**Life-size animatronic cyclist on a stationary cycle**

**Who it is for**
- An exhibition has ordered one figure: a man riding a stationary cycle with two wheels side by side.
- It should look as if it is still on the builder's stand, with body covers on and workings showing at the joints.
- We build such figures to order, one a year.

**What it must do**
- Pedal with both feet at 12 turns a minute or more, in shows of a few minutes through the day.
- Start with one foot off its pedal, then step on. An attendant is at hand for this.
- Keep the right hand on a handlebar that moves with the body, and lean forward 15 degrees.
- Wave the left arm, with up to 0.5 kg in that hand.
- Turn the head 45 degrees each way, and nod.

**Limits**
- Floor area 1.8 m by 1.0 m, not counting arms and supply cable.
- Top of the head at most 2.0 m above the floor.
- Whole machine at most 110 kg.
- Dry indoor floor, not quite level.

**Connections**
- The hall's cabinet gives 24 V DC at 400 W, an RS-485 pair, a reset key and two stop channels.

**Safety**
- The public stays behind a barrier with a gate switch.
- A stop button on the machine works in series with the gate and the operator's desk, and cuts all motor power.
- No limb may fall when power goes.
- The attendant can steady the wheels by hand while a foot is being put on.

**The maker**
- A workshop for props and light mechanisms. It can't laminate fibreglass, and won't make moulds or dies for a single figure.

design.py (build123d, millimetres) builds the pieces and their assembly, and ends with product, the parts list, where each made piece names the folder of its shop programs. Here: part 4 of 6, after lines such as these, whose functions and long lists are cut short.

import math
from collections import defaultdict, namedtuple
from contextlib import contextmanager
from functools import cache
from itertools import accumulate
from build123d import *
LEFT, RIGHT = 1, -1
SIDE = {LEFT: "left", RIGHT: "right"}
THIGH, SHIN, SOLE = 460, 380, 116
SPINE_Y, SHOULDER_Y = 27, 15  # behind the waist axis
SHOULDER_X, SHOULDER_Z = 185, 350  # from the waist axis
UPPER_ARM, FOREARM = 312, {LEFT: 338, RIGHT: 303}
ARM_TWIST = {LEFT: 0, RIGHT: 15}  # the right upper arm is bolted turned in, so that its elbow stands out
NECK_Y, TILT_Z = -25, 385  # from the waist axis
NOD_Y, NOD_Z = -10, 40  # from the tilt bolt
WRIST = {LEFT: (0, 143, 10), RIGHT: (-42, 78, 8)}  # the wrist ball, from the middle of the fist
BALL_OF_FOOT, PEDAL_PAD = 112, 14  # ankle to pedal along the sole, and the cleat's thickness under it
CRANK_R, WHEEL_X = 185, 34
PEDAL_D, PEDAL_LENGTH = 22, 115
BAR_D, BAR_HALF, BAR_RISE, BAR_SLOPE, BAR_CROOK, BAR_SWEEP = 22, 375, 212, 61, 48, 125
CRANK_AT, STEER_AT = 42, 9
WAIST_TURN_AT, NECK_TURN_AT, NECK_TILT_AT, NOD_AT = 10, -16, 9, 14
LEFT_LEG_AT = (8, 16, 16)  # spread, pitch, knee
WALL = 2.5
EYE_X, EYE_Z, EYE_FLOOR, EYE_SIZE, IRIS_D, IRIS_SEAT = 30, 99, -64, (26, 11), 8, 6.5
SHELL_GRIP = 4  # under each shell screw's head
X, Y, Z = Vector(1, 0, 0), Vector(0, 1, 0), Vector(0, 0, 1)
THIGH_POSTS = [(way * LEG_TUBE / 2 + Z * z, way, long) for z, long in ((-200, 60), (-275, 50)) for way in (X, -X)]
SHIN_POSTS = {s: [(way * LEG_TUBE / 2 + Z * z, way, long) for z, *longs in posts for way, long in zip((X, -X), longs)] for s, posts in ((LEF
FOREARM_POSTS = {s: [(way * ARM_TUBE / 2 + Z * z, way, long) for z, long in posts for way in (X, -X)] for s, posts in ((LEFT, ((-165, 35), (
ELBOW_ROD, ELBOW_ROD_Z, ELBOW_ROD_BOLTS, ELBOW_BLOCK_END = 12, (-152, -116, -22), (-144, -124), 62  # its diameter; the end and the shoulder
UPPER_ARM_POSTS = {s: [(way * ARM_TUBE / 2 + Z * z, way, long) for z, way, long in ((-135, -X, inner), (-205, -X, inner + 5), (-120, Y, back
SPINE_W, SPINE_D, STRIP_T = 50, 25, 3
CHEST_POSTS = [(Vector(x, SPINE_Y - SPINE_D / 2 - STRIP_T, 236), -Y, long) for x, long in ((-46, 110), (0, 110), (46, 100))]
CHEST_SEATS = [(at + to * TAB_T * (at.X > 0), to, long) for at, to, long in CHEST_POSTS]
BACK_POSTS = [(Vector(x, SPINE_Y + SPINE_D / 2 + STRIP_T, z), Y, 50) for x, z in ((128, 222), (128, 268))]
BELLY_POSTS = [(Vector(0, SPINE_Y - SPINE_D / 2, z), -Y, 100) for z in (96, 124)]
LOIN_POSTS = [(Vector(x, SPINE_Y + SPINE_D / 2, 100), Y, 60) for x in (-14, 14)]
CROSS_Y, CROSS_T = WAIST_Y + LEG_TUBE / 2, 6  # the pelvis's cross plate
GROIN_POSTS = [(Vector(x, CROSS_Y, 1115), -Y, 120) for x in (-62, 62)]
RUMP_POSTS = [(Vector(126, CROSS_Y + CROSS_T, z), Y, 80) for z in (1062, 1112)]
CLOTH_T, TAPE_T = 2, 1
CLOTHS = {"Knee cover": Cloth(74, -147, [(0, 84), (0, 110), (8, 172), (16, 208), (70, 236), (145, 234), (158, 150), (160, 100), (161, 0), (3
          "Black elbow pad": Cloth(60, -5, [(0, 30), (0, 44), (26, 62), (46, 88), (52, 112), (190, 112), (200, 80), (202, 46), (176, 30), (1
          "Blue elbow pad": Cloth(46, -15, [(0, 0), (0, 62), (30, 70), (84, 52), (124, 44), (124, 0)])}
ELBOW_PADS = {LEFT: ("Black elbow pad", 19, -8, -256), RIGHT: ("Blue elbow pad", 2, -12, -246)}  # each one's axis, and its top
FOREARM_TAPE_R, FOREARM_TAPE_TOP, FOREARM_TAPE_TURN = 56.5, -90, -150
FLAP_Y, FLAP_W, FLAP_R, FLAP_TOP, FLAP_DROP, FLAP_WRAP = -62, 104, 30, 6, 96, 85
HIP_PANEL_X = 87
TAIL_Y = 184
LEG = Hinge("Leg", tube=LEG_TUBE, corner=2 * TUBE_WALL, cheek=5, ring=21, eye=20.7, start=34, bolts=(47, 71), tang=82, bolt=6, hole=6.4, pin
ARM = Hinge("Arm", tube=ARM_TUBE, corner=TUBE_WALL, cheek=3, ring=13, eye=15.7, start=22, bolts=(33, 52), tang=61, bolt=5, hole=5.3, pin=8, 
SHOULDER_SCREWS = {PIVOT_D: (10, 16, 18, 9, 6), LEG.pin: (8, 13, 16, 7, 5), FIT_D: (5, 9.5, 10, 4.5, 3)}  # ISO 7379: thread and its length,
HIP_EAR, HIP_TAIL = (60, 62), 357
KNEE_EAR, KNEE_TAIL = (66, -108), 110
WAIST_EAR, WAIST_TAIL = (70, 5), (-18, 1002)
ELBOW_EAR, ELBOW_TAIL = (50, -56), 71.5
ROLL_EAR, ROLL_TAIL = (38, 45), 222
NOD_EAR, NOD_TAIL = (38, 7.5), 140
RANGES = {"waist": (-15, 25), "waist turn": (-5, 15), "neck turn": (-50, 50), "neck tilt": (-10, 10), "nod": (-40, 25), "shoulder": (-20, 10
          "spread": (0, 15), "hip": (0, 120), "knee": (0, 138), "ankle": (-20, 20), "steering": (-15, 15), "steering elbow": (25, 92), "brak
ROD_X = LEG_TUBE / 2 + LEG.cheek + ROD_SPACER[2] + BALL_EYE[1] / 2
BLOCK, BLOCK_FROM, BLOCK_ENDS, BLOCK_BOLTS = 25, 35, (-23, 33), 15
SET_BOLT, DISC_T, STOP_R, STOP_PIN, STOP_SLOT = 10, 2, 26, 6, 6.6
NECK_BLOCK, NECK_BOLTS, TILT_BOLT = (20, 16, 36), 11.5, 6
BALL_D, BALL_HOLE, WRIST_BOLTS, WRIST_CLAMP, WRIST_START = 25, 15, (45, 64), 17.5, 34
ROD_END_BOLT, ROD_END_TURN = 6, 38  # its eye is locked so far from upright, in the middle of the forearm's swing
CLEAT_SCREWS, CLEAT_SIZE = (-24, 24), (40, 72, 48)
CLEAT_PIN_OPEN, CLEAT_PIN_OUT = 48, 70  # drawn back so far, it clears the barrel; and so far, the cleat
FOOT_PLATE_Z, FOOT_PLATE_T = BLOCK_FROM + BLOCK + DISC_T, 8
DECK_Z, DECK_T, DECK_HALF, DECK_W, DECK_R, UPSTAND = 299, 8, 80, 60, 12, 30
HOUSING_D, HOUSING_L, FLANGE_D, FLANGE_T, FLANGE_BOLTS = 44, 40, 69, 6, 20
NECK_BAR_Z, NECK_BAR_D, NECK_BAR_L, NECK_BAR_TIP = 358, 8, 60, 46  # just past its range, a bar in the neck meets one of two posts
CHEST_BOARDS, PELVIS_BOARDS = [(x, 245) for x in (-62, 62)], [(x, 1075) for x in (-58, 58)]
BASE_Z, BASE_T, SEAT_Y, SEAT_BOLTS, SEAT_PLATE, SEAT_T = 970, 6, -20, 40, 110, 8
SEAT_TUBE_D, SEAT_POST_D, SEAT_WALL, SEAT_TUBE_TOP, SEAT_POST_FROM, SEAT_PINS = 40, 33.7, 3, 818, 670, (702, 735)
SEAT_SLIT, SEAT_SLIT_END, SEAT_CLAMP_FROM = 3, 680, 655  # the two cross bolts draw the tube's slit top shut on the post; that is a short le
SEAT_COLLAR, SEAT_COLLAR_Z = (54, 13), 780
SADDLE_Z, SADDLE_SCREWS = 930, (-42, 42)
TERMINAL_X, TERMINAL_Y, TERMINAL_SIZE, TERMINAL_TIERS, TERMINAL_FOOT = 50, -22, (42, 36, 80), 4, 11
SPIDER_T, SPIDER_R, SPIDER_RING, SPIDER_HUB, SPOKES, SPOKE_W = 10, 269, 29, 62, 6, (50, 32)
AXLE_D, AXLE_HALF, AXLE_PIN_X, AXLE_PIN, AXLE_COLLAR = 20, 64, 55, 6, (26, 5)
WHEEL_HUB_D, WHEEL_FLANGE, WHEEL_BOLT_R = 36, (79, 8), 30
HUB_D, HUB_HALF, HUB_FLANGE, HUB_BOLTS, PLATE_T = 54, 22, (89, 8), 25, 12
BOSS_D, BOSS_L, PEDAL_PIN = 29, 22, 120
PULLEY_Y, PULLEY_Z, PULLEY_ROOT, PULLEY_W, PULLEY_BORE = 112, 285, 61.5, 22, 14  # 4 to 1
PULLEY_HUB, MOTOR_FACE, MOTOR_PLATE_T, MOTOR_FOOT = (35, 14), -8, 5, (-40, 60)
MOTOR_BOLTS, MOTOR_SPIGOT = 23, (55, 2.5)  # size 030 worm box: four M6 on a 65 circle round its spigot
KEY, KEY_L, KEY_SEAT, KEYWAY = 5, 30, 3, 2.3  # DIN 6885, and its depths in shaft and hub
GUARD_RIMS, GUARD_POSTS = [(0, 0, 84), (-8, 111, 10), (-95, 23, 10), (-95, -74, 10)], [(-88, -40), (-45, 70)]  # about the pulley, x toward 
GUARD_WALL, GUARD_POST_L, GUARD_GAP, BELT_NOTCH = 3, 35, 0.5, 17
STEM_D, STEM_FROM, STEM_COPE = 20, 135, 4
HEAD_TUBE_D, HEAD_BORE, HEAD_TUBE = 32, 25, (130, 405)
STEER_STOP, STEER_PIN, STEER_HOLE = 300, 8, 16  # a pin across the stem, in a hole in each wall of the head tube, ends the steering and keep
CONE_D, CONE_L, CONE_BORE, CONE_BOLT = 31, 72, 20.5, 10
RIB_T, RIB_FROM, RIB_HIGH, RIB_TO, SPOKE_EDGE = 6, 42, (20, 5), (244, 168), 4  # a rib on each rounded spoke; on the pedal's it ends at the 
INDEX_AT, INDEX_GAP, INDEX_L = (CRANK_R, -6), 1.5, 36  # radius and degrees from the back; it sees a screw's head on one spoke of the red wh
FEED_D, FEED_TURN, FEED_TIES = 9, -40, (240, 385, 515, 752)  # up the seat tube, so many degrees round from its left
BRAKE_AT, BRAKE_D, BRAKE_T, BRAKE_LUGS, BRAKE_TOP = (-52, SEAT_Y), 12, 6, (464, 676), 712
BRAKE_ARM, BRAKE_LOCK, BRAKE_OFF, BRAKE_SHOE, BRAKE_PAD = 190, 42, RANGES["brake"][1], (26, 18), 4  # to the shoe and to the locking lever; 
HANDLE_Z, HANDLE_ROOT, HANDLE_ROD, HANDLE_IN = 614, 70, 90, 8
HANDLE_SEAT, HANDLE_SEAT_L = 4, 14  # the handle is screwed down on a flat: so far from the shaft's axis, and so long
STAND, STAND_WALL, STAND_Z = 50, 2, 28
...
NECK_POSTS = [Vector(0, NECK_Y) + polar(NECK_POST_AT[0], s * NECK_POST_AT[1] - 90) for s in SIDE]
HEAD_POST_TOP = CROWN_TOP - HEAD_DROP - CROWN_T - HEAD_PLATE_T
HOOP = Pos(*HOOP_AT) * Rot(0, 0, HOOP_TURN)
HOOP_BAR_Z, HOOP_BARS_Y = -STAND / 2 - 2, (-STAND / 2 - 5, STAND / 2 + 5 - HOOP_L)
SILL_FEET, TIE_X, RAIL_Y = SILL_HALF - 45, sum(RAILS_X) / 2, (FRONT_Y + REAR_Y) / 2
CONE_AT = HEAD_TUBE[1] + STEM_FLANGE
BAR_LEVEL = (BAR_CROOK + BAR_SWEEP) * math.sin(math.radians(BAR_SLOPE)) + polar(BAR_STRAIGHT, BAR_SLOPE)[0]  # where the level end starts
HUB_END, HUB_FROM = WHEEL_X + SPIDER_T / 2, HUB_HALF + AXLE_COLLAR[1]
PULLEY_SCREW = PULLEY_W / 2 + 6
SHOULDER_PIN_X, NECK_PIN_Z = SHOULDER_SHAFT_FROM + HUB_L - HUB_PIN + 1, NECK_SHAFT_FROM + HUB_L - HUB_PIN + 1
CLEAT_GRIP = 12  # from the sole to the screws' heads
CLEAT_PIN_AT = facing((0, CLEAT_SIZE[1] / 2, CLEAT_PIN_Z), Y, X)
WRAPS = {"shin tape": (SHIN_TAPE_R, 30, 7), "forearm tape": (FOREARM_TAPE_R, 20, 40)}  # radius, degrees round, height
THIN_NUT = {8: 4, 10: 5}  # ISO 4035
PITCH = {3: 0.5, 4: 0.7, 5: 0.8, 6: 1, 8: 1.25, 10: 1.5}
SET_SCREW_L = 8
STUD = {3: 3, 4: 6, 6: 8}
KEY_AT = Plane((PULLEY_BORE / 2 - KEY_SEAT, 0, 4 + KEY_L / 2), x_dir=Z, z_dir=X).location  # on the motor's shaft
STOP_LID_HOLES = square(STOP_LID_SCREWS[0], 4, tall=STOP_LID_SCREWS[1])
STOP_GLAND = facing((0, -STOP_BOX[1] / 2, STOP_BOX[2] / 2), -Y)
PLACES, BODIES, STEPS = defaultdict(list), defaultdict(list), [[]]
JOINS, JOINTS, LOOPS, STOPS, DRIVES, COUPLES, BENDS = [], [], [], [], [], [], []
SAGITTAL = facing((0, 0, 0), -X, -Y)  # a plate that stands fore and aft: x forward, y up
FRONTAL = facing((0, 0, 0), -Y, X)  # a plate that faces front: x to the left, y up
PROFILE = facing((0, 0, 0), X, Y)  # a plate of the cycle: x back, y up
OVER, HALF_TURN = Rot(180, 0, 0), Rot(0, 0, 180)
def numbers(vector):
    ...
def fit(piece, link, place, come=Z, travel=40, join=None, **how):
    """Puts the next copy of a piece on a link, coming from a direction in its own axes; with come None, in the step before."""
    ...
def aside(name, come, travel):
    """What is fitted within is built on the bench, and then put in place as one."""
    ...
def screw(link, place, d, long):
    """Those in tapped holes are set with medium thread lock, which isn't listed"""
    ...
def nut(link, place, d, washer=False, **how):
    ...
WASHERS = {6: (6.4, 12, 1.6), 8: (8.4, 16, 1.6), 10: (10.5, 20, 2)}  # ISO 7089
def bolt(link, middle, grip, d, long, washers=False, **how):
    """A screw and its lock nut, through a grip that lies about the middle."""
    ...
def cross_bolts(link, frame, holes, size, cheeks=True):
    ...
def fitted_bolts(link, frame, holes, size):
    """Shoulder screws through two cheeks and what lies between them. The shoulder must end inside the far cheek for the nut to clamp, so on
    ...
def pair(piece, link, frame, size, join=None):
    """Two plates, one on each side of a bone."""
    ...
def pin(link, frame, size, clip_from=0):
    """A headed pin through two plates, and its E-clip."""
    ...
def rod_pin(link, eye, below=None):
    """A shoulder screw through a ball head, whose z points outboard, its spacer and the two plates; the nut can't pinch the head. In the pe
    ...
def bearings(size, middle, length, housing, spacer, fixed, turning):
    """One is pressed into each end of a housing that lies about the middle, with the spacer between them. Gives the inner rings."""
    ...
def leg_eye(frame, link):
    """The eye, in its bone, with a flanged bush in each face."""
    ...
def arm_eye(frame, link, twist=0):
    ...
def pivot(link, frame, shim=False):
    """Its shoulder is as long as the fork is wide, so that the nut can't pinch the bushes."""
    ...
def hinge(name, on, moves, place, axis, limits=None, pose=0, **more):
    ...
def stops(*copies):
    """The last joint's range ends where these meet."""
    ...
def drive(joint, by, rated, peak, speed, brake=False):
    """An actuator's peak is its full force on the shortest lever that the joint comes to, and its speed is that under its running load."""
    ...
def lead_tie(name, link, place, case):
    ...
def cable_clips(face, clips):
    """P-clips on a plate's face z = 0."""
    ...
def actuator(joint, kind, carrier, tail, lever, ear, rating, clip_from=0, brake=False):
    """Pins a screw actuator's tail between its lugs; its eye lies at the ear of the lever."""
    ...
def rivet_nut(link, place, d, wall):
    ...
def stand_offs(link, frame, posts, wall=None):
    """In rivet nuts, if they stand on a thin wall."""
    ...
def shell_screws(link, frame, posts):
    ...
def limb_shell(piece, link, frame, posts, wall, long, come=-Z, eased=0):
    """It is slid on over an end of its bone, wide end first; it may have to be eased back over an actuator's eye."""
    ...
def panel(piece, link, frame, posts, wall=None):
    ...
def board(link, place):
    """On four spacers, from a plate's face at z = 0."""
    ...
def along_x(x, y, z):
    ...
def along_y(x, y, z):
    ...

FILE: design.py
def build_stand():
    z = STAND_Z + STAND / 2
    with aside("stand", Z, 100):
        sills = [along_x(0, y, z) for y in (FRONT_Y, REAR_Y)]
        front = fit("Front sill", "frame", sills[0], Y)
        rails = [fit(piece, "frame", along_y(x, RAIL_Y, z), Y, 60, ("weld", front)) for piece, x in zip(("Stand rail", "Middle rail"), RAILS_X)]
        rear = fit("Rear sill", "frame", sills[1], Y, 60, ("weld", *rails))
        ties = [fit("Stand tie", "frame", along_x(TIE_X, y, z), Y, 60, ("weld", *rails)) for y in TIES_Y]
        lying, arms = [HOOP * along_y(s * HOOP_W / 2, -HOOP_L / 2, -STAND / 2) for s in SIDE], []
        for at in lying:
            foot = at.position + way(at, Z) * (FRONT_Y - at.position.Y) / way(at, Z).Y
            post = fit("Hoop post", "frame", Pos(foot.X, FRONT_Y, (RAIL_Z + HOOP_AT[2] - STAND) / 2) * Rot(0, 0, HOOP_TURN), Z, 40, ("weld", front))
            arms.append(fit("Hoop arm", "frame", at, Y, 40, ("weld", post)))
        bar, _ = [fit(piece, "frame", HOOP * along_x(0, y, HOOP_BAR_Z), Y, 70, ("weld", *arms)) for piece, y in zip(("Hoop bar", "Hoop tie"), HOOP_BARS_Y)]
        rivet_nut("frame", CAP_SEAT, 6, bar)
        for s in SIDE:
            rivet_nut("frame", BOX_SEATS[s], 6, ties[1])
        for at, arm in zip(lying, arms):
            for end in (at, at * Rot(0, 180, 0)):
                fit("Tube plug", "frame", end * Pos(0, 0, HOOP_L / 2), Z, 20, ("press", arm))
        for sill, name in zip(sills, (front, rear)):
            for end in (sill, sill * Rot(0, 180, 0)):
                fit("Tube plug", "frame", end * Pos(0, 0, SILL_HALF), Z, 20, ("press", name))
                foot_at = end * Pos(0, -STAND / 2, SILL_FEET) * Rot(-90, 0, 0)
                fit("Crush sleeve", "frame", foot_at * Pos(0, 0, STAND), Z, 50)
                with aside(f"foot {len(PLACES['Stand foot']) + 1}", -Z, 75):
                    fit("Stand foot", "frame", foot_at)
                    fit("Levelling nut", "frame", foot_at * Pos(0, 0, -THIN_NUT[10]), Z, 80)
                nut("frame", foot_at * Pos(0, 0, STAND), 10, washer=True)


BOX, CAP_SEAT = Pos(*BOX_AT, RAIL_Z) * HALF_TURN, HOOP * Pos(CAP_X, HOOP_BARS_Y[0] - STAND / 2, CAP_Z) * FRONTAL
BOX_SEATS = {s: Pos(BOX_AT[0] + s * BOX_BOLTS, TIES_Y[1], RAIL_Z) for s in SIDE}
STOP_STATION = facing((0, POST_Y + LEG.tube / 2, STOP_BOX_Z), Y, -X)
TETHER = facing(TETHER_PLUG, X, Y)


def gland(wall, thick):
    fit("Cable gland", "frame", wall, Z, 15)
    fit("Gland nut", "frame", wall * Pos(0, 0, -thick) * OVER, Z, 12)


def build_junction_box():
    corners = [BOX * Pos(x, y) for x, y, _ in square(BOX_POSTS[0], 4, tall=BOX_POSTS[1])]
    with aside("junction box", Z, 50):
        tray = fit("Box tray", "frame", BOX)
        for x in DIN_SCREWS:
            rivet_nut("frame", BOX * Pos(x, DIN_Y, BOX_T), 4, tray)
        rail = fit("Mounting rail", "frame", BOX * Pos(0, DIN_Y, BOX_T), Z, 140)
        for x in DIN_SCREWS:
            fit("Shell screw", "frame", BOX * Pos(x, DIN_Y, BOX_T + 1), Z, 15)
        for x in GLANDS_X:
            gland(BOX * facing((x, -BOX_SIZE[1] / 2, GLAND_Z), -Y), BOX_T)
        for name, (x, _) in BOX_UNITS.items():
            fit(name, "frame", BOX * Pos(x, DIN_Y, BOX_T + DIN_RAIL[2]), Z, 140, ("snap", rail))
        for at in corners:
            fit("Box post", "frame", at * Pos(0, 0, BOX_T), Z, 140)
            fit("Shell screw", "frame", at * OVER, Z, 15)
    for s in SIDE:
        screw("frame", BOX_SEATS[s] * Pos(0, 0, BOX_T), 6, 10)
    fit("Box lid", "frame", BOX * Pos(0, 0, BOX_SIZE[2]), Z, 20)
    for at in corners:
        fit("Shell screw", "frame", at * Pos(0, 0, BOX_SIZE[2] + BOX_T), Z, 15)


def build_stop_post():
    post, top = "Stop post-1", STOP_STATION * Pos(0, 0, STOP_BOX[2])
    fit("Post plug", "frame", Pos(0, POST_Y, POST_TOP), Z, 20, ("press", post))
    for y in STOP_SCREWS:
        rivet_nut("frame", STOP_STATION * Pos(0, y), 4, post)
    fit("Stop box", "frame", STOP_STATION, Z, 20)
    for y in STOP_SCREWS:
        fit("Shell screw", "frame", STOP_STATION * Pos(0, y, STOP_WALL), Z, 15)
    gland(STOP_STATION * STOP_GLAND, STOP_WALL)
    with aside("stop lid", Y, 60):
        fit("Stop lid", "frame", top)
        button = fit("Stop button", "frame", top * Pos(0, BUTTON_UP, STOP_WALL), Z, 60)
        fit("Contact block", "frame", top * Pos(0, BUTTON_UP, 0), -Z, 30, ("press", button))  # locked on by its collar
    for x, y, _ in STOP_LID_HOLES:
        fit("Shell screw", "frame", top * Pos(x, y, STOP_WALL), Z, 15)
    for z in POST_TIES:
        fit("Post tie", "frame", Pos(0, POST_Y, z), join=("tie", post), in_place="tied")


WHEEL = {s: CRANK * facing((0, 0, 0), X * s, Y * s) for s in SIDE}
MOTOR = facing((MOTOR_FACE, PULLEY_Y, PULLEY_Z), -X, Y)
INDEX = AXLE * PROFILE * Pos(*polar(*INDEX_AT)) * OVER
FRAME_FACE, MOTOR_PLATE_FACE, CROSS_FACE = AXLE * PROFILE * Pos(0, 0, PLATE_T / 2), Pos(MOTOR_FACE, PULLEY_Y, PULLEY_Z) * PROFILE, Pos(0, CROSS_Y, 0) * FRONTAL  # these carry cable clips
FEED, BRAKE = Pos(0, SEAT_Y) * Rot(0, 0, FEED_TURN), Pos(*BRAKE_AT)


def build_cycle():
    with aside("cycle frame", Z, 60):
        rail_at = along_y(0, sum(CYCLE_RAIL) / 2, CYCLE_Z - STAND / 2)
        rail = fit("Cycle rail", "frame", rail_at, Y)
        for y in TIES_Y:
            fit("Rail foot", "frame", Pos(0, y, RAIL_Z), -Z, 20, ("weld", rail))
        tube = fit("Seat tube", "frame", Pos(0, SEAT_Y, 0), Z, 40, ("weld", rail))
        top = fit("Seat clamp", "frame", Pos(0, SEAT_Y, 0), Z, 20, ("weld", tube))
        web = fit("Frame plate", "frame", AXLE * PROFILE * Pos(0, 0, -PLATE_T / 2), Z, 40, ("weld", rail, tube))
        head = fit("Head tube", "frame", COLUMN, -Y, 40, ("weld", web))
        fit("Head lug", "frame", COLUMN, Z, 65, ("weld", head))
        for piece, z, carrier in zip(("Brake lug", "Brake quadrant"), BRAKE_LUGS, (tube, top)):
            fit(piece, "frame", BRAKE * Pos(0, 0, z), -X, 20, ("weld", carrier))
        fit("Motor plate", "frame", Pos(MOTOR_FACE - MOTOR_PLATE_T, PULLEY_Y, PULLEY_Z) * PROFILE, Y, 40, ("weld", rail))
        fit("Stop post", "frame", Pos(0, POST_Y, 0), Z, 40, ("weld", rail))
        for end in (rail_at, rail_at * Rot(0, 180, 0)):
            fit("Tube plug", "frame", end * Pos(0, 0, (CYCLE_RAIL[1] - CYCLE_RAIL[0]) / 2), Z, 20, ("press", rail))
        for at in (COLUMN * Pos(0, 0, HEAD_TUBE[1]), COLUMN * Pos(0, 0, HEAD_TUBE[0]) * OVER):
            fit("Stem bush", "frame", at, join=("press", head), path=[numbers(way(at, Z * 26)), [-40, 0, 0]])
    for under in [Pos(s * RAILS_X[1], y, STAND_Z) for y in TIES_Y for s in SIDE]:
        fit("Crush sleeve", "frame", under * OVER, Z, 50)
        bolt("frame", under * Pos(0, 0, (STAND + RAIL_FOOT_T) / 2), STAND + RAIL_FOOT_T, 10, 80, washers=True)
    hub = AXLE * PROFILE
    with aside("hub", X, 80):
        rings = bearings("6004", hub, 2 * HUB_HALF, fit("Hub housing", "frame", hub), "Hub spacer", "frame", "crank")
        axle = fit("Axle", "crank", WHEEL[LEFT], Z, 100, ("press", *rings))  # to its collar, with the far inner ring backed
    for x, y, _ in square(HUB_BOLTS, 6):
        screw("frame", hub * Pos(x, y, PLATE_T / 2 + HUB_FLANGE[1]), 6, 20)
    fit("Index sensor", "frame", INDEX, Z, 30)
    cable_clips(FRAME_FACE, INDEX_CLIPS)
    cable_clips(MOTOR_PLATE_FACE, MOTOR_CLIPS)
    for z in FEED_TIES:
        fit("Cable tie", "frame", FEED * Pos(0, 0, z), join=("tie", tube if z < SEAT_CLAMP_FROM else top), in_place="tied")
    fit("Axle ring", "crank", WHEEL[RIGHT], Z, 45)
    for s, colour in ((LEFT, "Grey"), (RIGHT, "Red")):
        middle = WHEEL[s] * Pos(0, 0, WHEEL_X)
        with aside(f"{SIDE[s]} wheel", X * s, 60):
            spider = fit(f"{colour} spider", "crank", middle * Pos(0, 0, -SPIDER_T / 2))
            hoops = [fit(f"{colour} rim", "crank", face * Pos(0, 0, SPIDER_T / 2), Z, 20, ("weld", spider)) for face in (middle, middle * OVER)]
            for x, y, _ in RIM_HOLES:
                fit("Cross pin", "crank", middle * Pos(x, y), Z, 25, ("press", spider, *hoops))
            fit("Pedal boss", "crank", WHEEL[s] * Pos(CRANK_R, 0, HUB_END), Z, 20, ("weld", spider))
            for a in range(0, 360, 360 // SPOKES):
                fit(f"{colour} {'spoke' if a else 'pedal'} rib", "crank", WHEEL[s] * Rot(0, 0, a) * Pos(0, RIB_T / 2, HUB_END) * FRONTAL, Y, 30, ("weld", spider))
            nave = fit("Wheel hub", "crank", WHEEL[s], Z, 30)
            for a in range(45, 360, 90):
                screw("crank", WHEEL[s] * Pos(*polar(WHEEL_BOLT_R, a), HUB_END + WHEEL_FLANGE[1]), 6, 16)
            if s == LEFT:
                fit("Tyre", "crank", middle, join=("glue", spider), in_place="wound")
            else:
                screw("crank", middle * Pos(-INDEX_AT[0], 0, -SPIDER_T / 2) * OVER, 6, 10)
        fit("Axle pin", "crank", WHEEL[s] * Pos(0, 0, AXLE_PIN_X) * Rot(90, 0, 0), Z, 45, ("press", nave, axle))
    hinge("crank", "frame", "crank", AXLE, X)
    motor = [fit("Crank motor", "frame", MOTOR, -Z, 70), fit("Crank motor shaft", "pulley", MOTOR, None)]
    for x, y, _ in square(MOTOR_BOLTS, 6):
        screw("frame", MOTOR * Pos(x, y, MOTOR_PLATE_T), 6, 16)
    fit("Motor key", "pulley", MOTOR * KEY_AT, Z, 8, ("press", motor[1]))
    sheave = MOTOR * Pos(0, 0, WHEEL_X + MOTOR_FACE) * OVER
    pulley = fit("Pulley", "pulley", sheave, -Z, 50)
    fit("Set screw", "pulley", sheave * Pos(PULLEY_BORE / 2 - KEY_SEAT + KEY + SET_SCREW_L, 0, PULLEY_SCREW) * Rot(0, 90, 0), Z, 15)
    belt = fit("Belt", "frame", AXLE * PROFILE * Pos(0, 0, -WHEEL_X), in_place="wound")
    panel("Pulley guard", "frame", MOTOR * Pos(0, 0, MOTOR_PLATE_T) * OVER, [(Vector(at), -Z, GUARD_POST_L) for at in GUARD_POSTS])
    hinge("pulley", "frame", "pulley", MOTOR, -Z)
    # The motor turns the pulley and the belt the wheel; the drive is listed at the crank, with the belt's ratio in its rating
    COUPLES.append({"follows": "pulley", "drive": "crank", "between": [pulley, "Red spider-1"], "belt": belt})
    drive("crank", motor, 20, 40, 180)


def pedal(side):
    """A barrel on two bushes. The washer keeps the screw's shoulder out of the aluminium."""
    link = f"{SIDE[side]} pedal"
    fit("Washer M10", "crank", WHEEL[side] * Pos(CRANK_R, 0, HUB_END + BOSS_L), Z, 10)
    root = WHEEL[side] * Pos(CRANK_R, 0, HUB_END + BOSS_L + WASHERS[10][2])
    first = root * Pos(0, 0, (PEDAL_PIN - PEDAL_LENGTH) / 2)
    with aside(link, X * side, 50):
        barrel = fit("Pedal barrel", link, first)
        for at in (first * OVER, first * Pos(0, 0, PEDAL_LENGTH)):
            fit("Pedal bush", link, at, Z, 20, ("press", barrel))
    fit("Pedal screw", "crank", root * Pos(0, 0, PEDAL_PIN), Z, PEDAL_PIN + 20)
    hinge(link, "crank", link, root, Z)


def cleat_pin(side):
    """Pushed home, it holds the foot on its pedal. It is drawn by hand to let the leg step off, so the loop that it closes isn't listed"""
    link, place = f"{SIDE[side]} cleat pin", FOOT[side] * Pos(0, -BALL_OF_FOOT, -SOLE) * CLEAT_PIN_AT
    copies = [fit("Cleat pin", link, place, Z, CLEAT_PIN_OUT), f"Pedal cleat-{len(PLACES['Cleat pin'])}"]
    JOINTS.append({"name": link, "type": "slide", "on": f"{SIDE[side]} foot", "moves": link, "at": numbers(place.position), "axis": numbers(way(place, Z)), "range": [0, CLEAT_PIN_OUT], "comes_out": True})
    STOPS.append({"joint": link, "at": 0, "between": copies})

def build_handlebar():
    with aside("handlebar", way(COLUMN, Z), 300):
        stem = fit("Stem", "handlebar", STEM)
        bar = fit("Handlebar", "handlebar", BAR, Z, 30, ("weld", stem))
        fit("Stem lug", "handlebar", STEM, -Z, 500, ("weld", stem))
        cone = STEM * Pos(0, 0, CONE_AT)
        fit("Stem cone", "handlebar", cone, -Z, 360)
        bolt("handlebar", cone * Pos(0, 0, CONE_BOLT) * Rot(0, -90, 0), 31, 6, 45)
        screw("handlebar", cone * facing((0, -STEM_D / 2 - 10, CONE_BOLT), -Y), 6, 10)
        for s in SIDE:
            fit("Grip", "handlebar", BAR * facing((s * (BAR_LEVEL + 1), 0, BAR_RISE), X * s), Z, 170, ("glue", bar))  # on grip cement, as the right arm hangs on it
        fit("Bar cap", "handlebar", BAR * facing((BAR_HALF, 0, BAR_RISE), X), Z, 25, ("press", bar))
    stop = fit("Steering pin", "handlebar", STEM * facing((0, 0, STEER_STOP), X), Z, 35, ("press", stem))
    hinge("steering", "frame", "handlebar", COLUMN, Z, "steering", STEER_AT)
    stops(stop, "Head tube-1")


def build_brake():
    """It stands off while the figure pedals."""
    off = BRAKE * Rot(0, 0, -BRAKE_OFF)
    shoe = off * facing((SHOE_X, -BRAKE_ARM, BRAKE_LUGS[1] + 1.5 * BRAKE_T), X, Y)
    with aside("brake", Z, BRAKE_TOP - BRAKE_LUGS[0]):
        shaft = fit("Brake shaft", "brake", off)
        arm = fit("Brake arm", "brake", off * Pos(0, 0, BRAKE_LUGS[1] + BRAKE_T), Z, 40, ("weld", shaft))
        holder = fit("Brake shoe", "brake", shoe * Pos(0, 0, -STRIP_T), Z, 20, ("weld", arm))
        pad = fit("Brake pad", "brake", shoe, Z, 20, ("glue", holder))
    handle = off * facing((-HANDLE_SEAT, 0, HANDLE_Z), -X)
    fit("Handle root", "brake", handle, Z, 15)
    fit("Handle rod", "brake", handle * Pos(0, 0, HANDLE_ROOT - HANDLE_IN + HANDLE_ROD), Z, 15)
    nut("brake", handle * Pos(0, 0, HANDLE_ROOT), 6)
    lock = BRAKE * Pos(0, -BRAKE_LOCK, BRAKE_LUGS[1] + 2 * BRAKE_T)
    fit("Washer M6", "frame", lock, Z, 10)
    lever = fit("Locking lever", "frame", lock * Pos(0, 0, WASHERS[6][2]) * Rot(0, 0, 130), Z, 15)
    hinge("brake", "frame", "brake", BRAKE, Z, "brake", holds_by=[arm, "Brake quadrant-1"])
    STOPS.extend({"joint": "brake", "at": at, "between": copies} for at, copies in zip(RANGES["brake"], ([arm, lever], [pad, "Red rim-1"])))


def build_seat():
    top = Pos(0, SEAT_Y, BASE_Z - SEAT_T)
    fit("Seat collar", "frame", Pos(0, SEAT_Y, SEAT_COLLAR_Z), Z, 45, ("clamp", "Seat clamp-1"))
    with aside("seat", Z, 160):
        post = fit("Seat post", "frame", Pos(0, SEAT_Y, 0))
        fit("Seat plate", "frame", top, Z, 20, ("weld", post))
        fit("Saddle", "frame", Pos(), -Z, 320)
        for y in SADDLE_SCREWS:
            screw("frame", top * Pos(0, y, -18) * OVER, 5, 25)
        fit("Bellows", "frame", Pos(0, SEAT_Y, SEAT_TUBE_TOP), -Z, 270, ("press", post))
    for z in SEAT_PINS:
        bolt("frame", facing((0, SEAT_Y, z), X), SEAT_TUBE_D, 8, 55, washers=True, path=[[-15, 0, 0], [0, 40, 0]])


def yoke_block(link, place):
    block = fit("Yoke block", link, place, -Y, 30)
    fit("Setting bolt", link, place * facing((0, -BLOCK / 2, 0), -Y), Z, 55)
    return block, fit("Stop pin", link, place * facing((0, BLOCK / 2 - 10, STOP_R), Y), Z, 15, ("press", block))


def build_pelvis():
    floor = BASE_Z + BASE_T
    with aside("pelvis", Z, 40):
        base = fit("Pelvis base", "frame", Pos(0, 0, BASE_Z))
        post = fit("Pelvis post", "frame", WAIST, Z, 30, ("weld", base))
        cross = fit("Cross plate", "frame", Pos(0, CROSS_Y + CROSS_T, 0) * FRONTAL, -Z, 30, ("weld", base, post))
        pair("Waist lug", "frame", Pos(0, WAIST_TAIL[0], floor) * SAGITTAL, LEG, ("weld", base))
    for x, y, _ in square(SEAT_BOLTS, 8, 0, SEAT_Y):
        screw("frame", Pos(x, y, floor), 8, 16)
    leg_eye(WAIST * SAGITTAL, "frame")
    cable_clips(CROSS_FACE, PELVIS_CLIPS)
    for s in SIDE:
        yoke, middle = f"{SIDE[s]} hip yoke", HIP[s] * Pos(0, BLOCK_FROM + BLOCK / 2, 0)
        disc = fit("Friction disc", "frame", middle * facing((0, BLOCK / 2, 0), Y), -Z, 10)
        with aside(yoke, -Y, 35):
            block, stop = yoke_block(yoke, middle)
        nut(yoke, middle * facing((0, BLOCK / 2 + DISC_T + CROSS_T, 0), Y), SET_BOLT, washer=True)
        pair("Hip lever", yoke, HIP[s] * SAGITTAL, LEG)
        fitted_bolts(yoke, HIP[s] * SAGITTAL * (OVER if s == LEFT else Pos()), YOKE_HOLES, LEG)
        hinge(f"{SIDE[s]} hip spread", "frame", yoke, HIP[s], Y * -s, "spread", LEG_AT[s][0], holds_by=[disc, block], after=LEG_LIFTED[s])
        stops(stop, cross)
    for x, z in PELVIS_BOARDS:
        board("frame", facing((x, CROSS_Y + CROSS_T, z), Y, -X))


def build_waist():
    fork, middle = WAIST * SAGITTAL * Rot(0, 0, -90), WAIST * Pos(0, 0, BLOCK_FROM + BLOCK / 2) * Rot(90, 0, 0)
    with aside("waist yoke", Z, 70):
        block, stop = yoke_block("waist yoke", middle)
        pair("Waist lever", "waist yoke", fork, LEG)
        fitted_bolts("waist yoke", fork, YOKE_HOLES, LEG)
    pivot("waist yoke", fork)
    hinge("waist", "frame", "waist yoke", WAIST, X, "waist")
    ear = WAIST * SAGITTAL * Pos(*polar(*WAIST_EAR))
    actuator("waist", "Waist", "frame", Pos(0, *WAIST_TAIL) * SAGITTAL, "waist yoke", ear, (50, 95, 20))
    pin("waist yoke", ear, LEG)
    for s in SIDE:
        at = Pos(s * TERMINAL_X, TERMINAL_Y, BASE_Z + BASE_T)
        fit("Terminal block", "frame", at, Z, 30)
        screw("frame", at * Pos(0, 0, TERMINAL_FOOT), 6, 16)
    disc = fit("Friction disc", "trunk", WAIST * Pos(0, 0, BLOCK_FROM + BLOCK), Z, 30)
    with aside("spine", Z, 40):
        foot_plate = fit("Spine foot", "trunk", TRUNK * Pos(0, 0, FOOT_PLATE_Z))
        spine = fit("Spine", "trunk", TRUNK * Pos(0, SPINE_Y, 0), Z, 20, ("weld", foot_plate))
        fit("Deck", "trunk", TRUNK * Pos(0, 0, DECK_Z), Z, 20, ("weld", spine))
        fit("Chest strip", "trunk", TRUNK * Pos(0, SPINE_Y - SPINE_D / 2, 0) * FRONTAL, Z, 20, ("weld", spine))
        fit("Back plate", "trunk", TRUNK * Pos(0, SPINE_Y + SPINE_D / 2 + STRIP_T, 0) * FRONTAL, -Z, 20, ("weld", spine))
    nut("waist yoke", TRUNK * Pos(0, 0, FOOT_PLATE_Z + FOOT_PLATE_T), SET_BOLT, washer=True)
    hinge("waist turn", "waist yoke", "trunk", WAIST, Z, "waist turn", WAIST_TURN_AT, holds_by=[disc, block])
    stops(stop, foot_plate)
    for x, z in CHEST_BOARDS:
        board("trunk", TRUNK * facing((x, SPINE_Y + SPINE_D / 2 + STRIP_T, z), Y, -X))
    fit("Spine tie", "trunk", TRUNK * Pos(0, SPINE_Y, SPINE_TIE), join=("tie", spine), in_place="tied")


GEARMOTOR_PLACES = {}


def spindle(kind, face, shaft_at, piece, link, leads):
    """The shaft is pressed to its collar in a housing, on the bench. That goes on the deck's face z = 0 and, if it has a kind, into a gearmotor behind it; leads are tied to it so many degrees round. Gives the gearmotor's two parts and the shaft."""
    motor, behind = None, face * Pos(0, 0, -DECK_T)
    if kind:
        GEARMOTOR_PLACES[kind] = behind
        hub_at = shaft_at * Pos(0, 0, (shaft_at.inverse() * behind).position.Z)
        motor = [fit(f"{kind} gearmotor", "trunk", behind, -Z, 20), fit(f"{kind} gearmotor hub", link, hub_at, None)]
    with aside(f"{link} spindle", way(face, Z), 70):
        housing = fit("Bearing housing", "trunk", face)
        rings = bearings("6002", face * Pos(0, 0, HOUSING_L / 2), HOUSING_L, housing, "Bearing spacer", "trunk", link)
        shaft = fit(piece, link, shaft_at, Z, 110, ("press", *rings))
    for x, y, _ in square(FLANGE_BOLTS, 5):
        screw("trunk", face * Pos(x, y, FLANGE_T), 5, 25)
        if not kind:
            nut("trunk", behind * Pos(x, y) * OVER, 5)
    lead_tie(link.capitalize(), "trunk", face * Pos(0, 0, HOUSING_TIE) * Rot(0, 0, leads), housing)
    return motor, shaft


def build_shoulder(s):
    link, shaft_at = f"{SIDE[s]} shoulder", SHOULDER[s] * Pos(-s * SHOULDER_X, 0, 0) * Rot(0, s * 90, 0)
    face = TRUNK * facing((s * DECK_HALF, SHOULDER_Y, SHOULDER_Z), X * s, Y)
    hub = None if s == LEFT else fit("Shaft collar", link, shaft_at, -Z, 12)
    motor, shaft = spindle("Shoulder" if s == LEFT else None, face, shaft_at, "Shoulder shaft", link, s * 90)
    fit("Cross pin", link, shaft_at * facing((0, 0, SHOULDER_PIN_X), -Y), Z, 25, ("press", hub or motor[1], shaft))
    fit("Shoulder block", link, shaft_at * Pos(0, 0, SHOULDER_X), Z, 40)
    hinge(link, "trunk", link, SHOULDER[s], -X, "shoulder" if motor else None, ARM_AT[s][0])  # the hand on the bar sets the right one's travel
    if motor:
        drive(link, motor, 20, 35, 40)


def build_neck():
    shaft_at = NECK * Pos(0, 0, -TILT_Z)
    motor, shaft = spindle("Neck", TRUNK * Pos(0, NECK_Y, DECK_Z + DECK_T) * HALF_TURN, shaft_at, "Neck shaft", "neck", -90)
    fit("Neck bar", "neck", shaft_at * facing((0, NECK_BAR_L - NECK_BAR_TIP, NECK_BAR_Z), -Y), Z, 35, ("press", shaft))
    fit("Cross pin", "neck", shaft_at * facing((0, 0, NECK_PIN_Z), -Y), Z, 25, ("press", motor[1], shaft))
    hinge("neck turn", "trunk", "neck", NECK, Z, "neck turn", NECK_TURN_AT)
    drive("neck turn", motor, 3, 5, 60)
    disc = fit("Neck disc", "neck", NECK * FRONTAL, Z, 10)
    block = fit("Neck block", "neck yoke", NECK_YOKE * Pos(0, 0, -NOD_Z), -Y, 20)
    screw("neck", NECK * FRONTAL * Pos(0, 0, DISC_T + NECK_BLOCK[1]), TILT_BOLT, 30)
    pair("Neck lever", "neck yoke", NECK_YOKE * SAGITTAL, ARM)
    cross_bolts("neck yoke", NECK_YOKE * SAGITTAL, NECK_HOLES, ARM)
    hinge("neck tilt", "neck", "neck yoke", NECK, Y, "neck tilt", NECK_TILT_AT, holds_by=[disc, block])
    stops(block, shaft)
    for at in NECK_POSTS:
        fit("Neck post", "trunk", TRUNK * Pos(at + Z * (DECK_Z + DECK_T)), Z, 15)


def build_head():
    upright, ear = HEAD * SAGITTAL, NECK_YOKE * SAGITTAL * Pos(*polar(*NOD_EAR))
    hinge("neck nod", "neck yoke", "head", HEAD, X, "nod", NOD_AT, after=TRUNK_STILL | {"neck turn": 0, "neck tilt": 0})
    with aside("head post", way(HEAD, Z), 50):
        post = fit("Head post", "head", HEAD)
        fit("Head plate", "head", HEAD * Pos(0, 0, HEAD_POST_TOP), Z, 20, ("weld", post))
        pair("Arm lug", "head", upright * Pos(0, NOD_TAIL), ARM, ("weld", post))
        arm_eye(upright * HALF_TURN, "head")
        actuator("neck nod", "Nod", "head", upright * Pos(ARM.lug, NOD_TAIL), "neck yoke", ear, (6, 6.4, 45))
        fit("Crown stud", "head", HEAD * Pos(0, 0, HEAD_POST_TOP + 35), Z, 15)
    pin("neck yoke", NECK_YOKE * SAGITTAL, ARM, 180)
    pin("neck yoke", ear, ARM)
    with aside("face", way(HEAD, Z), 250):
        mask = fit("Face", "head", SKULL)
        for at in SKULL_DOWELS + THROAT_DOWELS:
            fit("Head dowel", "head", SKULL * at * Pos(0, 0, -HEAD_DOWEL[1] / 2), Z, 10, ("glue", mask))
        behind = [fit("Left skull", "head", SKULL, Y, 20, ("glue", mask))]
        behind.append(fit("Right skull", "head", SKULL, Y, 140, ("glue", mask, *behind)))
        fit("Throat", "head", SKULL, way(JAW, -Z), 20, ("glue", mask, *behind))
        for s in SIDE:
            socket = SKULL * Pos(s * EYE_X, EYE_FLOOR, EYE_Z) * FRONTAL
            ball = fit("Eyeball", "head", socket, Z, 25, ("glue", mask))
            fit("Iris", "head", socket * Pos(0, 0, IRIS_SEAT), Z, 20, ("glue", ball))
    fit("Crown", "head", SKULL, Z, 70)
    nut("head", SKULL * Pos(0, 0, CROWN_TOP), CROWN_STUD, washer=True)
    for at, to, _ in CROWN_SCREWS:
        fit("Face screw", "head", SKULL * facing(at + to * SHELL_GRIP, to), Z, 20)


TRUNK_STILL = {"waist": 0, "waist turn": 0}
UNPINNED = {LEFT: {}, RIGHT: {"right cleat pin": CLEAT_PIN_OPEN}}  # the right leg moves by itself only once its foot is let go
LEG_LIFTED = {LEFT: {"left hip": 28, "left knee": 55}, RIGHT: UNPINNED[RIGHT] | {"right hip": 11}}  # the left foot is clear of the stand, and the right one of its pedal
KNEE_FOLDED = 136  # so the foot passes over its pedal


def build_leg(s):
    side, (_, pitch, bend) = SIDE[s], LEG_AT[s]
    yoke, thigh, shin, foot_link = f"{side} hip yoke", f"{side} thigh", f"{side} shin", f"{side} foot"
    upper, lower, ankle = FEMUR[s] * SAGITTAL, TIBIA[s] * SAGITTAL, TIBIA[s] * SAGITTAL * Pos(0, -SHIN) * HALF_TURN
    outside = OVER if s == LEFT else Pos()
    outboard = outside * Pos(0, 0, ROD_X)
    hip_ear, knee_ear = HIP[s] * SAGITTAL * Pos(*polar(*HIP_EAR)) * outboard, lower * Pos(*polar(*KNEE_EAR)) * outboard
    hinge(f"{side} hip", yoke, thigh, FEMUR[s], -X, "hip", pitch, after=UNPINNED[s] | {f"{side} knee": round(KNEE_FOLDED - bend), f"{side} hip spread": LEFT_LEG_AT[0] - LEG_AT[s][0]})
    hinge(f"{side} knee", thigh, shin, TIBIA[s], X, "knee", bend, after=s == RIGHT and LEG_LIFTED[s])
    with aside(f"{side} leg", way(FEMUR[s], -Z), 90):
        with aside(thigh, way(FEMUR[s], Z), 60):
            femur = fit("Thigh bone", thigh, FEMUR[s])
            tails = [upper * Pos(0, -HIP_TAIL), upper * Pos(0, -KNEE_TAIL) * HALF_TURN]
            for at in tails:
                pair("Leg lug", thigh, at, LEG, ("weld", femur))
            leg_eye(upper, thigh)
            leg_eye(upper * Pos(0, -THIGH) * HALF_TURN, thigh)
            actuator(f"{side} hip", "Hip", thigh, tails[0] * Pos(LEG.lug, 0) * outboard, yoke, hip_ear, (45, 47, 40), brake=True)
            actuator(f"{side} knee", "Knee", thigh, tails[1] * Pos(LEG.lug, 0) * outboard, shin, knee_ear, (15, 32, 60), brake=True)
            limb_shell(f"{side.title()} thigh shell", thigh, FEMUR[s], THIGH_POSTS, femur, THIGH + 60, eased=6 * (s == RIGHT))
        with aside(shin, way(TIBIA[s], -Z), 80):
            tibia = fit("Shin bone", shin, TIBIA[s])
            pair("Knee lever", shin, lower, LEG)
            fitted_bolts(shin, lower * outside * (HALF_TURN if s == LEFT else Pos()), KNEE_HOLES, LEG)
            cheeks = pair("Leg cheek", shin, ankle, LEG)
            fitted_bolts(shin, ankle, bone_holes(LEG), LEG)
            limb_shell(f"{side.title()} shin shell", shin, TIBIA[s], SHIN_POSTS[s], tibia, SHIN)
        pivot(shin, lower * outside)
        rod_pin(shin, knee_ear)
        with aside(foot_link, way(TIBIA[s], -Z), 50):
            cast, ball = fit(f"{side.title()} foot", foot_link, FOOT[s]), FOOT[s] * Pos(0, -BALL_OF_FOOT, -SOLE)
            block = fit("Ankle eye", foot_link, FOOT[s] * SAGITTAL, Y, 70, ("glue", cast))
            bush = [fit("Torsion bush", foot_link, FOOT[s] * SAGITTAL, Z, 30, ("press", block)), fit("Torsion bush core", shin, FOOT[s] * SAGITTAL, None)]
            for y in CLEAT_SCREWS:
                fit("Insert M5", foot_link, ball * Pos(0, y) * OVER, Z, 15, ("glue", cast))
            fit("Pedal cleat", foot_link, ball, -Z, 20)
            for y in CLEAT_SCREWS:
                screw(foot_link, ball * Pos(0, y, -CLEAT_GRIP) * OVER, 5, 20)
        pivot(shin, ankle * outside, shim=True)
    hinge(f"{side} ankle", shin, foot_link, FOOT[s], X, "ankle", holds_by=bush, after=LEG_LIFTED[s] | {f"{side} hip spread": 0})
    stops(cheeks[0], cast)
    pivot(yoke, HIP[s] * SAGITTAL * outside)
    rod_pin(yoke, hip_ear, way(HIP[s], -Z.rotate(Axis.X, 30 * (s == LEFT))))


def running_wrist(forearm, hand_link, wrist):
    """The rod end's ball is bolted tight in the fork, and its shank is locked in the hand."""
    shank = way(stud_place(RIGHT), Z)
    housing = HAND[RIGHT] * facing(WRIST[RIGHT], shank, shank.cross(Z)) * Rot(0, 0, ROD_END_TURN - 90)
    pair("Wrist fork", forearm, wrist, ARM)
    cross_bolts(forearm, wrist, [(0, at, 0) for at in WRIST_BOLTS], ARM)
    fit("Rod end ball", forearm, wrist, -Y, 30)
    fit("Rod end", hand_link, housing, None)
    bolt(forearm, wrist, ARM.tube + 2 * ARM.cheek, ROD_END_BOLT, 35)
    fit("Wrist nut", hand_link, housing * Pos(0, 0, -STUD_NECK), -Z, 25)


def build_arm(s):
    side, (_, roll, bend) = SIDE[s], ARM_AT[s]
    yoke, upper_arm, forearm, driven = f"{side} shoulder", f"{side} upper arm", f"{side} forearm", s == LEFT
    hand_link = "left hand" if driven else "handlebar"
    outward = facing((0, 0, 0), Y * -s, X * s)
    upper, lower, wrist = HUMERUS[s] * SAGITTAL, ULNA[s] * SAGITTAL, RADIUS[s] * Pos(0, 0, -FOREARM[s]) * FRONTAL
    roll_ear, elbow_ear = SHOULDER[s] * outward * Pos(*polar(*ROLL_EAR)), lower * Pos(*polar(*ELBOW_EAR))
    posts = UPPER_ARM_POSTS[s] if driven else mirrored(UPPER_ARM_POSTS[s])
    # On the right, the hand on the bar sets the roll's travel, so none is listed
    # Where the steering meets its stop, the right elbow's clutch slips and the arm gives way to the waist; at every lean and turn it comes free before its actuator's end stops
    hinge(f"{side} shoulder roll", yoke, upper_arm, ARM_ROOT[s], Y * -s, "roll" if driven else None, roll, after=driven and TRUNK_STILL | {yoke: 0, "left elbow": 40})
    hinge(f"{side} elbow", upper_arm, forearm, ULNA[s], -X, "elbow" if driven else "steering elbow", bend, after=driven and TRUNK_STILL | {yoke: 0, "left shoulder roll": 0})
    with aside(f"{side} arm", way(BAR, X * s), 160):
        with aside(upper_arm, way(HUMERUS[s], Z), 60):
            humerus = fit(f"{side.title()} upper arm bone", upper_arm, HUMERUS[s])
            tails = [upper * Pos(0, -ELBOW_TAIL)] + [HUMERUS[s] * outward * Pos(0, -ROLL_TAIL)] * driven
            for at in tails:
                pair("Arm lug", upper_arm, at, ARM, ("weld", humerus))
            arm_eye(ARM_ROOT[s] * outward, upper_arm, ARM_TWIST[s])
            arm_eye(upper * Pos(0, -UPPER_ARM) * HALF_TURN, upper_arm)
            actuator(f"{side} elbow", "Arm" if driven else "Steering", upper_arm, tails[0] * Pos(ARM.lug, 0), forearm, elbow_ear, (10, 13, 60) if driven else (25, 27, 25))
            if driven:
                actuator("left shoulder roll", "Roll", upper_arm, tails[1] * Pos(ARM.lug, 0), yoke, roll_ear, (20, 21, 30))
            limb_shell(f"{side.title()} upper arm shell", upper_arm, HUMERUS[s], posts, humerus, UPPER_ARM, Z)
        with aside(forearm, way(ULNA[s], -Z), 70):
            ulna = fit("Left forearm bone" if driven else "Forearm bone", forearm, RADIUS[s])
            if driven:
                fit("Elbow rod", forearm, RADIUS[s], Z, 45)
                cross_bolts(forearm, RADIUS[s] * FRONTAL, [(0, z, 0) for z in ELBOW_ROD_BOLTS], ARM, cheeks=False)
                fit("Elbow block", forearm, ULNA[s], way(CARRIED[s], Z), 45)
                stud = fit("Ball stud", hand_link, HAND[s] * stud_place(s), -Z, 20)
                cheeks = pair("Wrist cheek", forearm, wrist, ARM)
                cross_bolts(forearm, wrist, [(0, at, 0) for at in (*WRIST_BOLTS, WRIST_CLAMP)], ARM)
            else:
                running_wrist(forearm, hand_link, wrist)
            pair("Elbow lever", forearm, lower, ARM)
            fitted_bolts(forearm, lower * (OVER * HALF_TURN if driven else Pos()), bone_holes(ARM), ARM)
            limb_shell("Left forearm shell" if driven else "Forearm shell", forearm, RADIUS[s], FOREARM_POSTS[s], ulna, FOREARM[s])
            with aside(f"{side} fist", way(HAND[s] * stud_place(s), -Z), 20):
                fist = fit(f"{side.title()} hand", hand_link, HAND[s])
                fit("Insert M8", hand_link, HAND[s] * stud_place(s) * Pos(0, 0, -STUD_NECK), Z, 15, ("glue", fist))
        pin(forearm, lower, ARM, 180)
        pin(forearm, elbow_ear, ARM)
    pair("Shoulder lever" if driven else "Shoulder cheek", yoke, SHOULDER[s] * outward, ARM)
    fitted_bolts(yoke, SHOULDER[s] * outward, SHOULDER_HOLES, ARM)
    pin(yoke, SHOULDER[s] * outward, ARM, 90)
    if driven:
        pin(yoke, roll_ear, ARM, 90)
        hinge("left wrist", forearm, hand_link, HAND[s] * stud_place(s), Z, holds_by=[cheeks[0], stud])  # a clamped ball, of which only the twist is listed
    else:
        JOINS.append([fist, "Grip-2", "glue"])  # the arm comes off at its wrist bolt
        fit("Bar plug", "handlebar", BAR * facing((-BAR_HALF, 0, BAR_RISE), -X), Z, 25, ("press", "Handlebar-1"))
        LOOPS.append({"between": [forearm, "handlebar"], "type": "ball", "at": numbers(wrist.position), "axis": numbers(way(wrist, Y))})


def build_chest_front():
    at, to, long = CHEST_POSTS[-1]
    stand_offs("trunk", TRUNK, CHEST_POSTS, "Chest strip-1")
    fit("Chest tab", "trunk", TRUNK * Pos(at + to * long) * FRONTAL, Z, 10)
    fit("Chest front", "trunk", TRUNK, to, 130)
    shell_screws("trunk", TRUNK, CHEST_SEATS)


def dress():
    """Each cloth panel hangs from one shell."""
    round_about = lambda name, toward: Rot(0, 0, toward - WRAPS[name][1] / 2)
    middle = lambda name: Vector(*polar(1, WRAPS[name][1] / 2))
    hang = lambda name, link, top, shell: fit(name, link, top * Rot(0, 0, CLOTHS[name].start), Vector(*polar(1, 85)), 80, ("glue", shell))
    fit("Shin tape", "left shin", TIBIA[LEFT] * Pos(0, 0, -104.5) * round_about("shin tape", -90), middle("shin tape"), 20, ("glue", "Left shin shell-1"))
    fit("Forearm tape", "left forearm", RADIUS[LEFT] * Pos(0, 0, FOREARM_TAPE_TOP - 1) * round_about("forearm tape", FOREARM_TAPE_TURN), middle("forearm tape"), 10, ("glue", "Left forearm shell-1"))
    BENDS.append([hang("Knee cover", "left thigh", FEMUR[LEFT] * KNEE_COVER, "Left thigh shell-1"), "Left shin shell-1"])
    fit("Thigh panel", "left thigh", FEMUR[LEFT] * Pos(HIP_PANEL_X + CLOTH_T, 0, 0) * SAGITTAL, -Z, 20, ("glue", "Left thigh shell-1"))
    for s, (name, x, y, top) in ELBOW_PADS.items():
        hang(name, f"{SIDE[s]} upper arm", HUMERUS[s] * Pos(s * x, y, top), f"{SIDE[s].title()} upper arm shell-1")
    with aside("knee flap", way(TIBIA[RIGHT], -Y), 20):
        flap = fit("Knee flap", "right shin", TIBIA[RIGHT])
        fit("Knee tape", "right shin", TIBIA[RIGHT] * Pos(0, FLAP_Y - CLOTH_T, 0) * FRONTAL, Z, 10, ("sew", flap))
    JOINS.append([flap, "Right shin shell-1", "glue"])
    with aside("hip flap", Y, 30):
        flap = fit("Hip flap", "frame", Pos(0, TAIL_Y + CLOTH_T, 0) * FRONTAL)
        fit("Hip tape", "frame", Pos(0, TAIL_Y, 0) * FRONTAL, Z, 10, ("sew", flap))
    JOINS.append([flap, "Right pelvis back-1", "glue"])


def park_spare_cap():
    fit("Spare cap", "frame", CAP_SEAT, Z, 20)
    fit("Cap washer", "frame", CAP_SEAT * Pos(0, 0, WALL), Z, 40)
    fit("Screw M6x16", "frame", CAP_SEAT * Pos(0, 0, WALL + CAP_WASHER[2]), Z, 60)


def put_together():
    build_stand()
    build_cycle()
    build_junction_box()
    build_stop_post()
    build_brake()
    build_seat()
    build_pelvis()
    build_waist()
    for s in SIDE:
        build_shoulder(s)
    build_neck()
    panel("Pelvis front", "frame", Pos(), GROIN_POSTS)
    panel("Abdomen front", "trunk", TRUNK, BELLY_POSTS, "Spine-1")
    panel("Abdomen back", "trunk", TRUNK, LOIN_POSTS, "Spine-1")
    for s in SIDE:
        build_leg(s)
        pedal(s)
        cleat_pin(s)
    build_handlebar()
    for s in SIDE:
        build_arm(s)
    fit("Waist panel", "trunk", TRUNK, Y, 110, ("glue", "Abdomen back-1"))
    build_chest_front()
    for s, flip in ((LEFT, list), (RIGHT, mirrored)):
        panel(f"{SIDE[s].title()} chest back", "trunk", TRUNK, flip(BACK_POSTS), "Back plate-1")
        panel(f"{SIDE[s].title()} pelvis back", "frame", Pos(), flip(RUMP_POSTS))
    build_head()
    dress()
    park_spare_cap()
    fit("Tether plug", "frame", TETHER, Y, 30)


# ---------------------------------------------------------------- the list of pieces

SHELL, FLESH, DEEP_FLESH, RED, RUST, BLACK, BLUE = "#dcc982 paint", "#cf9f88 paint", "#b57a72 paint", "#b3141e paint", "#7c3a30 paint", "#222427 paint", "#14589c fabric"
STEEL, ALUMINIUM, ZINC, BRIGHT = "mild steel S235", "aluminium 6061-T6", "zinc steel", "aluminium"
TUBE_STEEL = "structural steel S355"  # the handlebar bears the right arm's push against the steering stop, and the leg bones' thin walls bear on their bolts

MADE = [  # material, finish, pieces
    ("PETG", SHELL, "Left pelvis back, Right pelvis back, Pelvis front"), ("resin", SHELL, "Spare cap"),
    ("PETG", SHELL, "Left thigh shell, Right thigh shell, Left shin shell, Right shin shell, Left upper arm shell, Right upper arm shell, Forearm shell, Left forearm shell"),
    ("PETG", "#d6d198 paint", "Chest front, Left chest back, Right chest back, Abdomen front, Abdomen back"),
    ("resin", FLESH, "Face, Left skull, Right skull, Throat"), ("resin", DEEP_FLESH, "Left hand, Right hand"), ("PETG", "#c9908a paint", "Left foot, Right foot"),
    ("PETG", "#e6e6e0 plastic", "Crown"), ("resin", "#bfa698 plastic", "Eyeball"), ("PETG", "#4a1a18 paint", "Saddle"), ("PETG", "#6b7555 plastic", "Pedal cleat"), ("PETG", "#55575a plastic", "Pulley guard"),
    ("fabric", "#111114 fabric", "Knee cover, Thigh panel, Black elbow pad"), ("fabric", BLUE, "Knee flap, Hip flap, Blue elbow pad"), ("fabric", "#14284c fabric", "Waist panel"), ("fabric", "#c9cfe2 fabric", "Knee tape, Hip tape, Shin tape, Forearm tape"),
    (STEEL, RED, "Front sill, Rear sill, Stand rail, Middle rail, Stand tie, Hoop post, Hoop arm, Hoop bar, Hoop tie"),
    (STEEL, BLACK, "Cycle rail, Rail foot, Stop post, Seat tube, Seat clamp, Frame plate, Head tube, Head lug, Brake lug, Brake quadrant, Motor plate, Pedal barrel"), (TUBE_STEEL, "#3d464d paint", "Handlebar"), (TUBE_STEEL, ZINC, "Thigh bone, Shin bone"), (STEEL, "#3d464d paint", "Stem lug"), ("steel C45", "#3d464d paint", "Stem"),
    (STEEL, ZINC, "Crush sleeve, Seat post, Seat plate, Pelvis base, Pelvis post, Cross plate, Waist lug, Spine foot, Spine, Deck, Chest strip, Chest tab, Back plate, Leg lug, Leg cheek, Knee lever, Hip lever, Waist lever, Shoulder lever, Shoulder cheek"),
    (STEEL, ZINC, "Brake shaft, Brake arm, Brake shoe"), ("rubber", "black rubber", "Brake pad"),
    ("steel DC01", "#3b4340 paint", "Box tray, Box lid"),
    ("stainless steel 303", "stainless steel", "Axle, Shoulder shaft, Neck shaft, Arm pin, Leg pin, Axle ring, Elbow rod"),
    ("aluminium 6063-T6", BRIGHT, "Forearm bone, Left forearm bone, Head post"), ("aluminium 6063-T6", BLACK, "Left upper arm bone, Right upper arm bone"),
    (ALUMINIUM, BRIGHT, "Leg eye, Ankle eye, Arm eye, Shoulder eye, Arm lug, Elbow lever, Wrist fork, Neck lever, Head plate, Yoke block, Neck block, Shoulder block, Elbow block, Bearing housing, Bearing spacer, Hub housing, Hub spacer, Wheel hub, Shaft collar, Stem cone, Pulley"),
    ("aluminium 7075-T6", BRIGHT, "Wrist cheek"), (ALUMINIUM, RUST, "Red spider, Red rim, Red spoke rib, Red pedal rib"), (ALUMINIUM, "#6d6864 paint", "Grey spider, Grey rim, Grey spoke rib, Grey pedal rib, Pedal boss"),
    ("FR4", "black plastic", "Driver board"),
]
REAMED_TOGETHER = {"Shin bone": ("Leg cheek", "Knee lever"), "Yoke block": ("Hip lever", "Waist lever"), "Forearm bone": ("Elbow lever",), "Elbow block": ("Elbow lever", "Elbow rod"),  # for fitted bolts and pins
                   "Shoulder block": ("Shoulder lever", "Shoulder cheek", "Shoulder shaft"), "Red spider": ("Red rim",), "Grey spider": ("Grey rim",)}
SHARED_FOLDERS = {"Front sill": "sill", "Rear sill": "sill", "Red spider": "spider", "Grey spider": "spider", "Red rim": "rim", "Grey rim": "rim",
                  "Red spoke rib": "spoke_rib", "Grey spoke rib": "spoke_rib", "Red pedal rib": "pedal_rib", "Grey pedal rib": "pedal_rib"}


def thread(d, start, end, male=False, pitch=None):
    return {"male": male, "d": d, "pitch": pitch or PITCH[d], "from": list(start), "to": list(end)}


def bought(name, material, finish, grams, *threads):
    return {"bought": name, "material": material, "finish": finish, "grams": grams, **({"threads": list(threads)} if threads else {})}


def tapped(holes, z, deep):
    return [thread(d, (x, y, z), (x, y, z + deep)) for x, y, d in holes]


def stand_off(d, long):
    material, finish, grams = ("steel", ZINC, 0.32) if long >= 60 else ("aluminium", BRIGHT, 0.11)
    return bought(f"hexagon stand-off M{d} x {long}, male-female", material, finish, round(grams * long, 1), thread(d, (0, 0, 0), (0, 0, -STUD[d]), True), thread(d, (0, 0, long), (0, 0, long - min(long - 2, 9))))


def shoulder_screw(d, long):
    thread_d, thread_l = SHOULDER_SCREWS[d][:2]
    return bought(f"ISO 7379 shoulder screw {d} x {long} M{thread_d}, thread lock", "steel", "blackened steel", round(d * d * (long + 2.3 * d) / 160), thread(thread_d, (0, 0, -long), (0, 0, -long - thread_l), True))


BALL_SCREW = "ball screw with self-locking wrap spring, potentiometer, limit switches"
FREE_SCREW = "ball screw that back-drives at 150 N, spring-applied holding brake (coil 0.25 A) that slips over the rated force, potentiometer, limit switches"
UNITS = {  # what each drive is sold as, with the grams of its fixed and its moving part
    "Hip actuator": (f"linear actuator 24 V 80 W 1700 N at 27 mm/s, 45 mm/s at 700 N, stroke 106, ball heads, {FREE_SCREW}", 1000, 185),
    "Knee actuator": (f"linear actuator 24 V 80 W 1500 N at 30 mm/s, 70 mm/s at 300 N, stroke 125, ball heads, {FREE_SCREW}", 1000, 170),
    "Waist actuator": (f"linear actuator 24 V 50 W 1500 N at 18 mm/s, 25 mm/s at 750 N, stroke 55, {BALL_SCREW}", 950, 150),
    "Arm actuator": (f"linear actuator 24 V 25 W 650 N at 20 mm/s, 52 mm/s at 200 N, stroke 90, {BALL_SCREW}", 310, 70),
    "Steering actuator": (f"linear actuator 24 V 25 W 650 N at 20 mm/s, stroke 60 between end stops, {BALL_SCREW}, and a slip clutch on the screw that gives at 650 N either way", 310, 55),
    "Roll actuator": (f"linear actuator 24 V 25 W 650 N at 20 mm/s, stroke 40, {BALL_SCREW}", 310, 45),
    "Nod actuator": (f"linear actuator 24 V 10 W 200 N, 30 mm/s, stroke 45, {BALL_SCREW}", 105, 25),
    "Shoulder gearmotor": ("worm geared motor 24 V 40 W 200:1, 7 rpm, 20 N m, hollow shaft 15, magnetic encoder, limit switches", 800, 56),
    "Neck gearmotor": ("worm geared motor 24 V 10 W 100:1, 10 rpm, 3 N m, hollow shaft 15, potentiometer, limit switches", 330, 44),
    "Crank motor": ("worm geared motor 24 V 100 W 25:1, 120 rpm, 5 N m, shaft 14, encoder", 3100, 130),
}
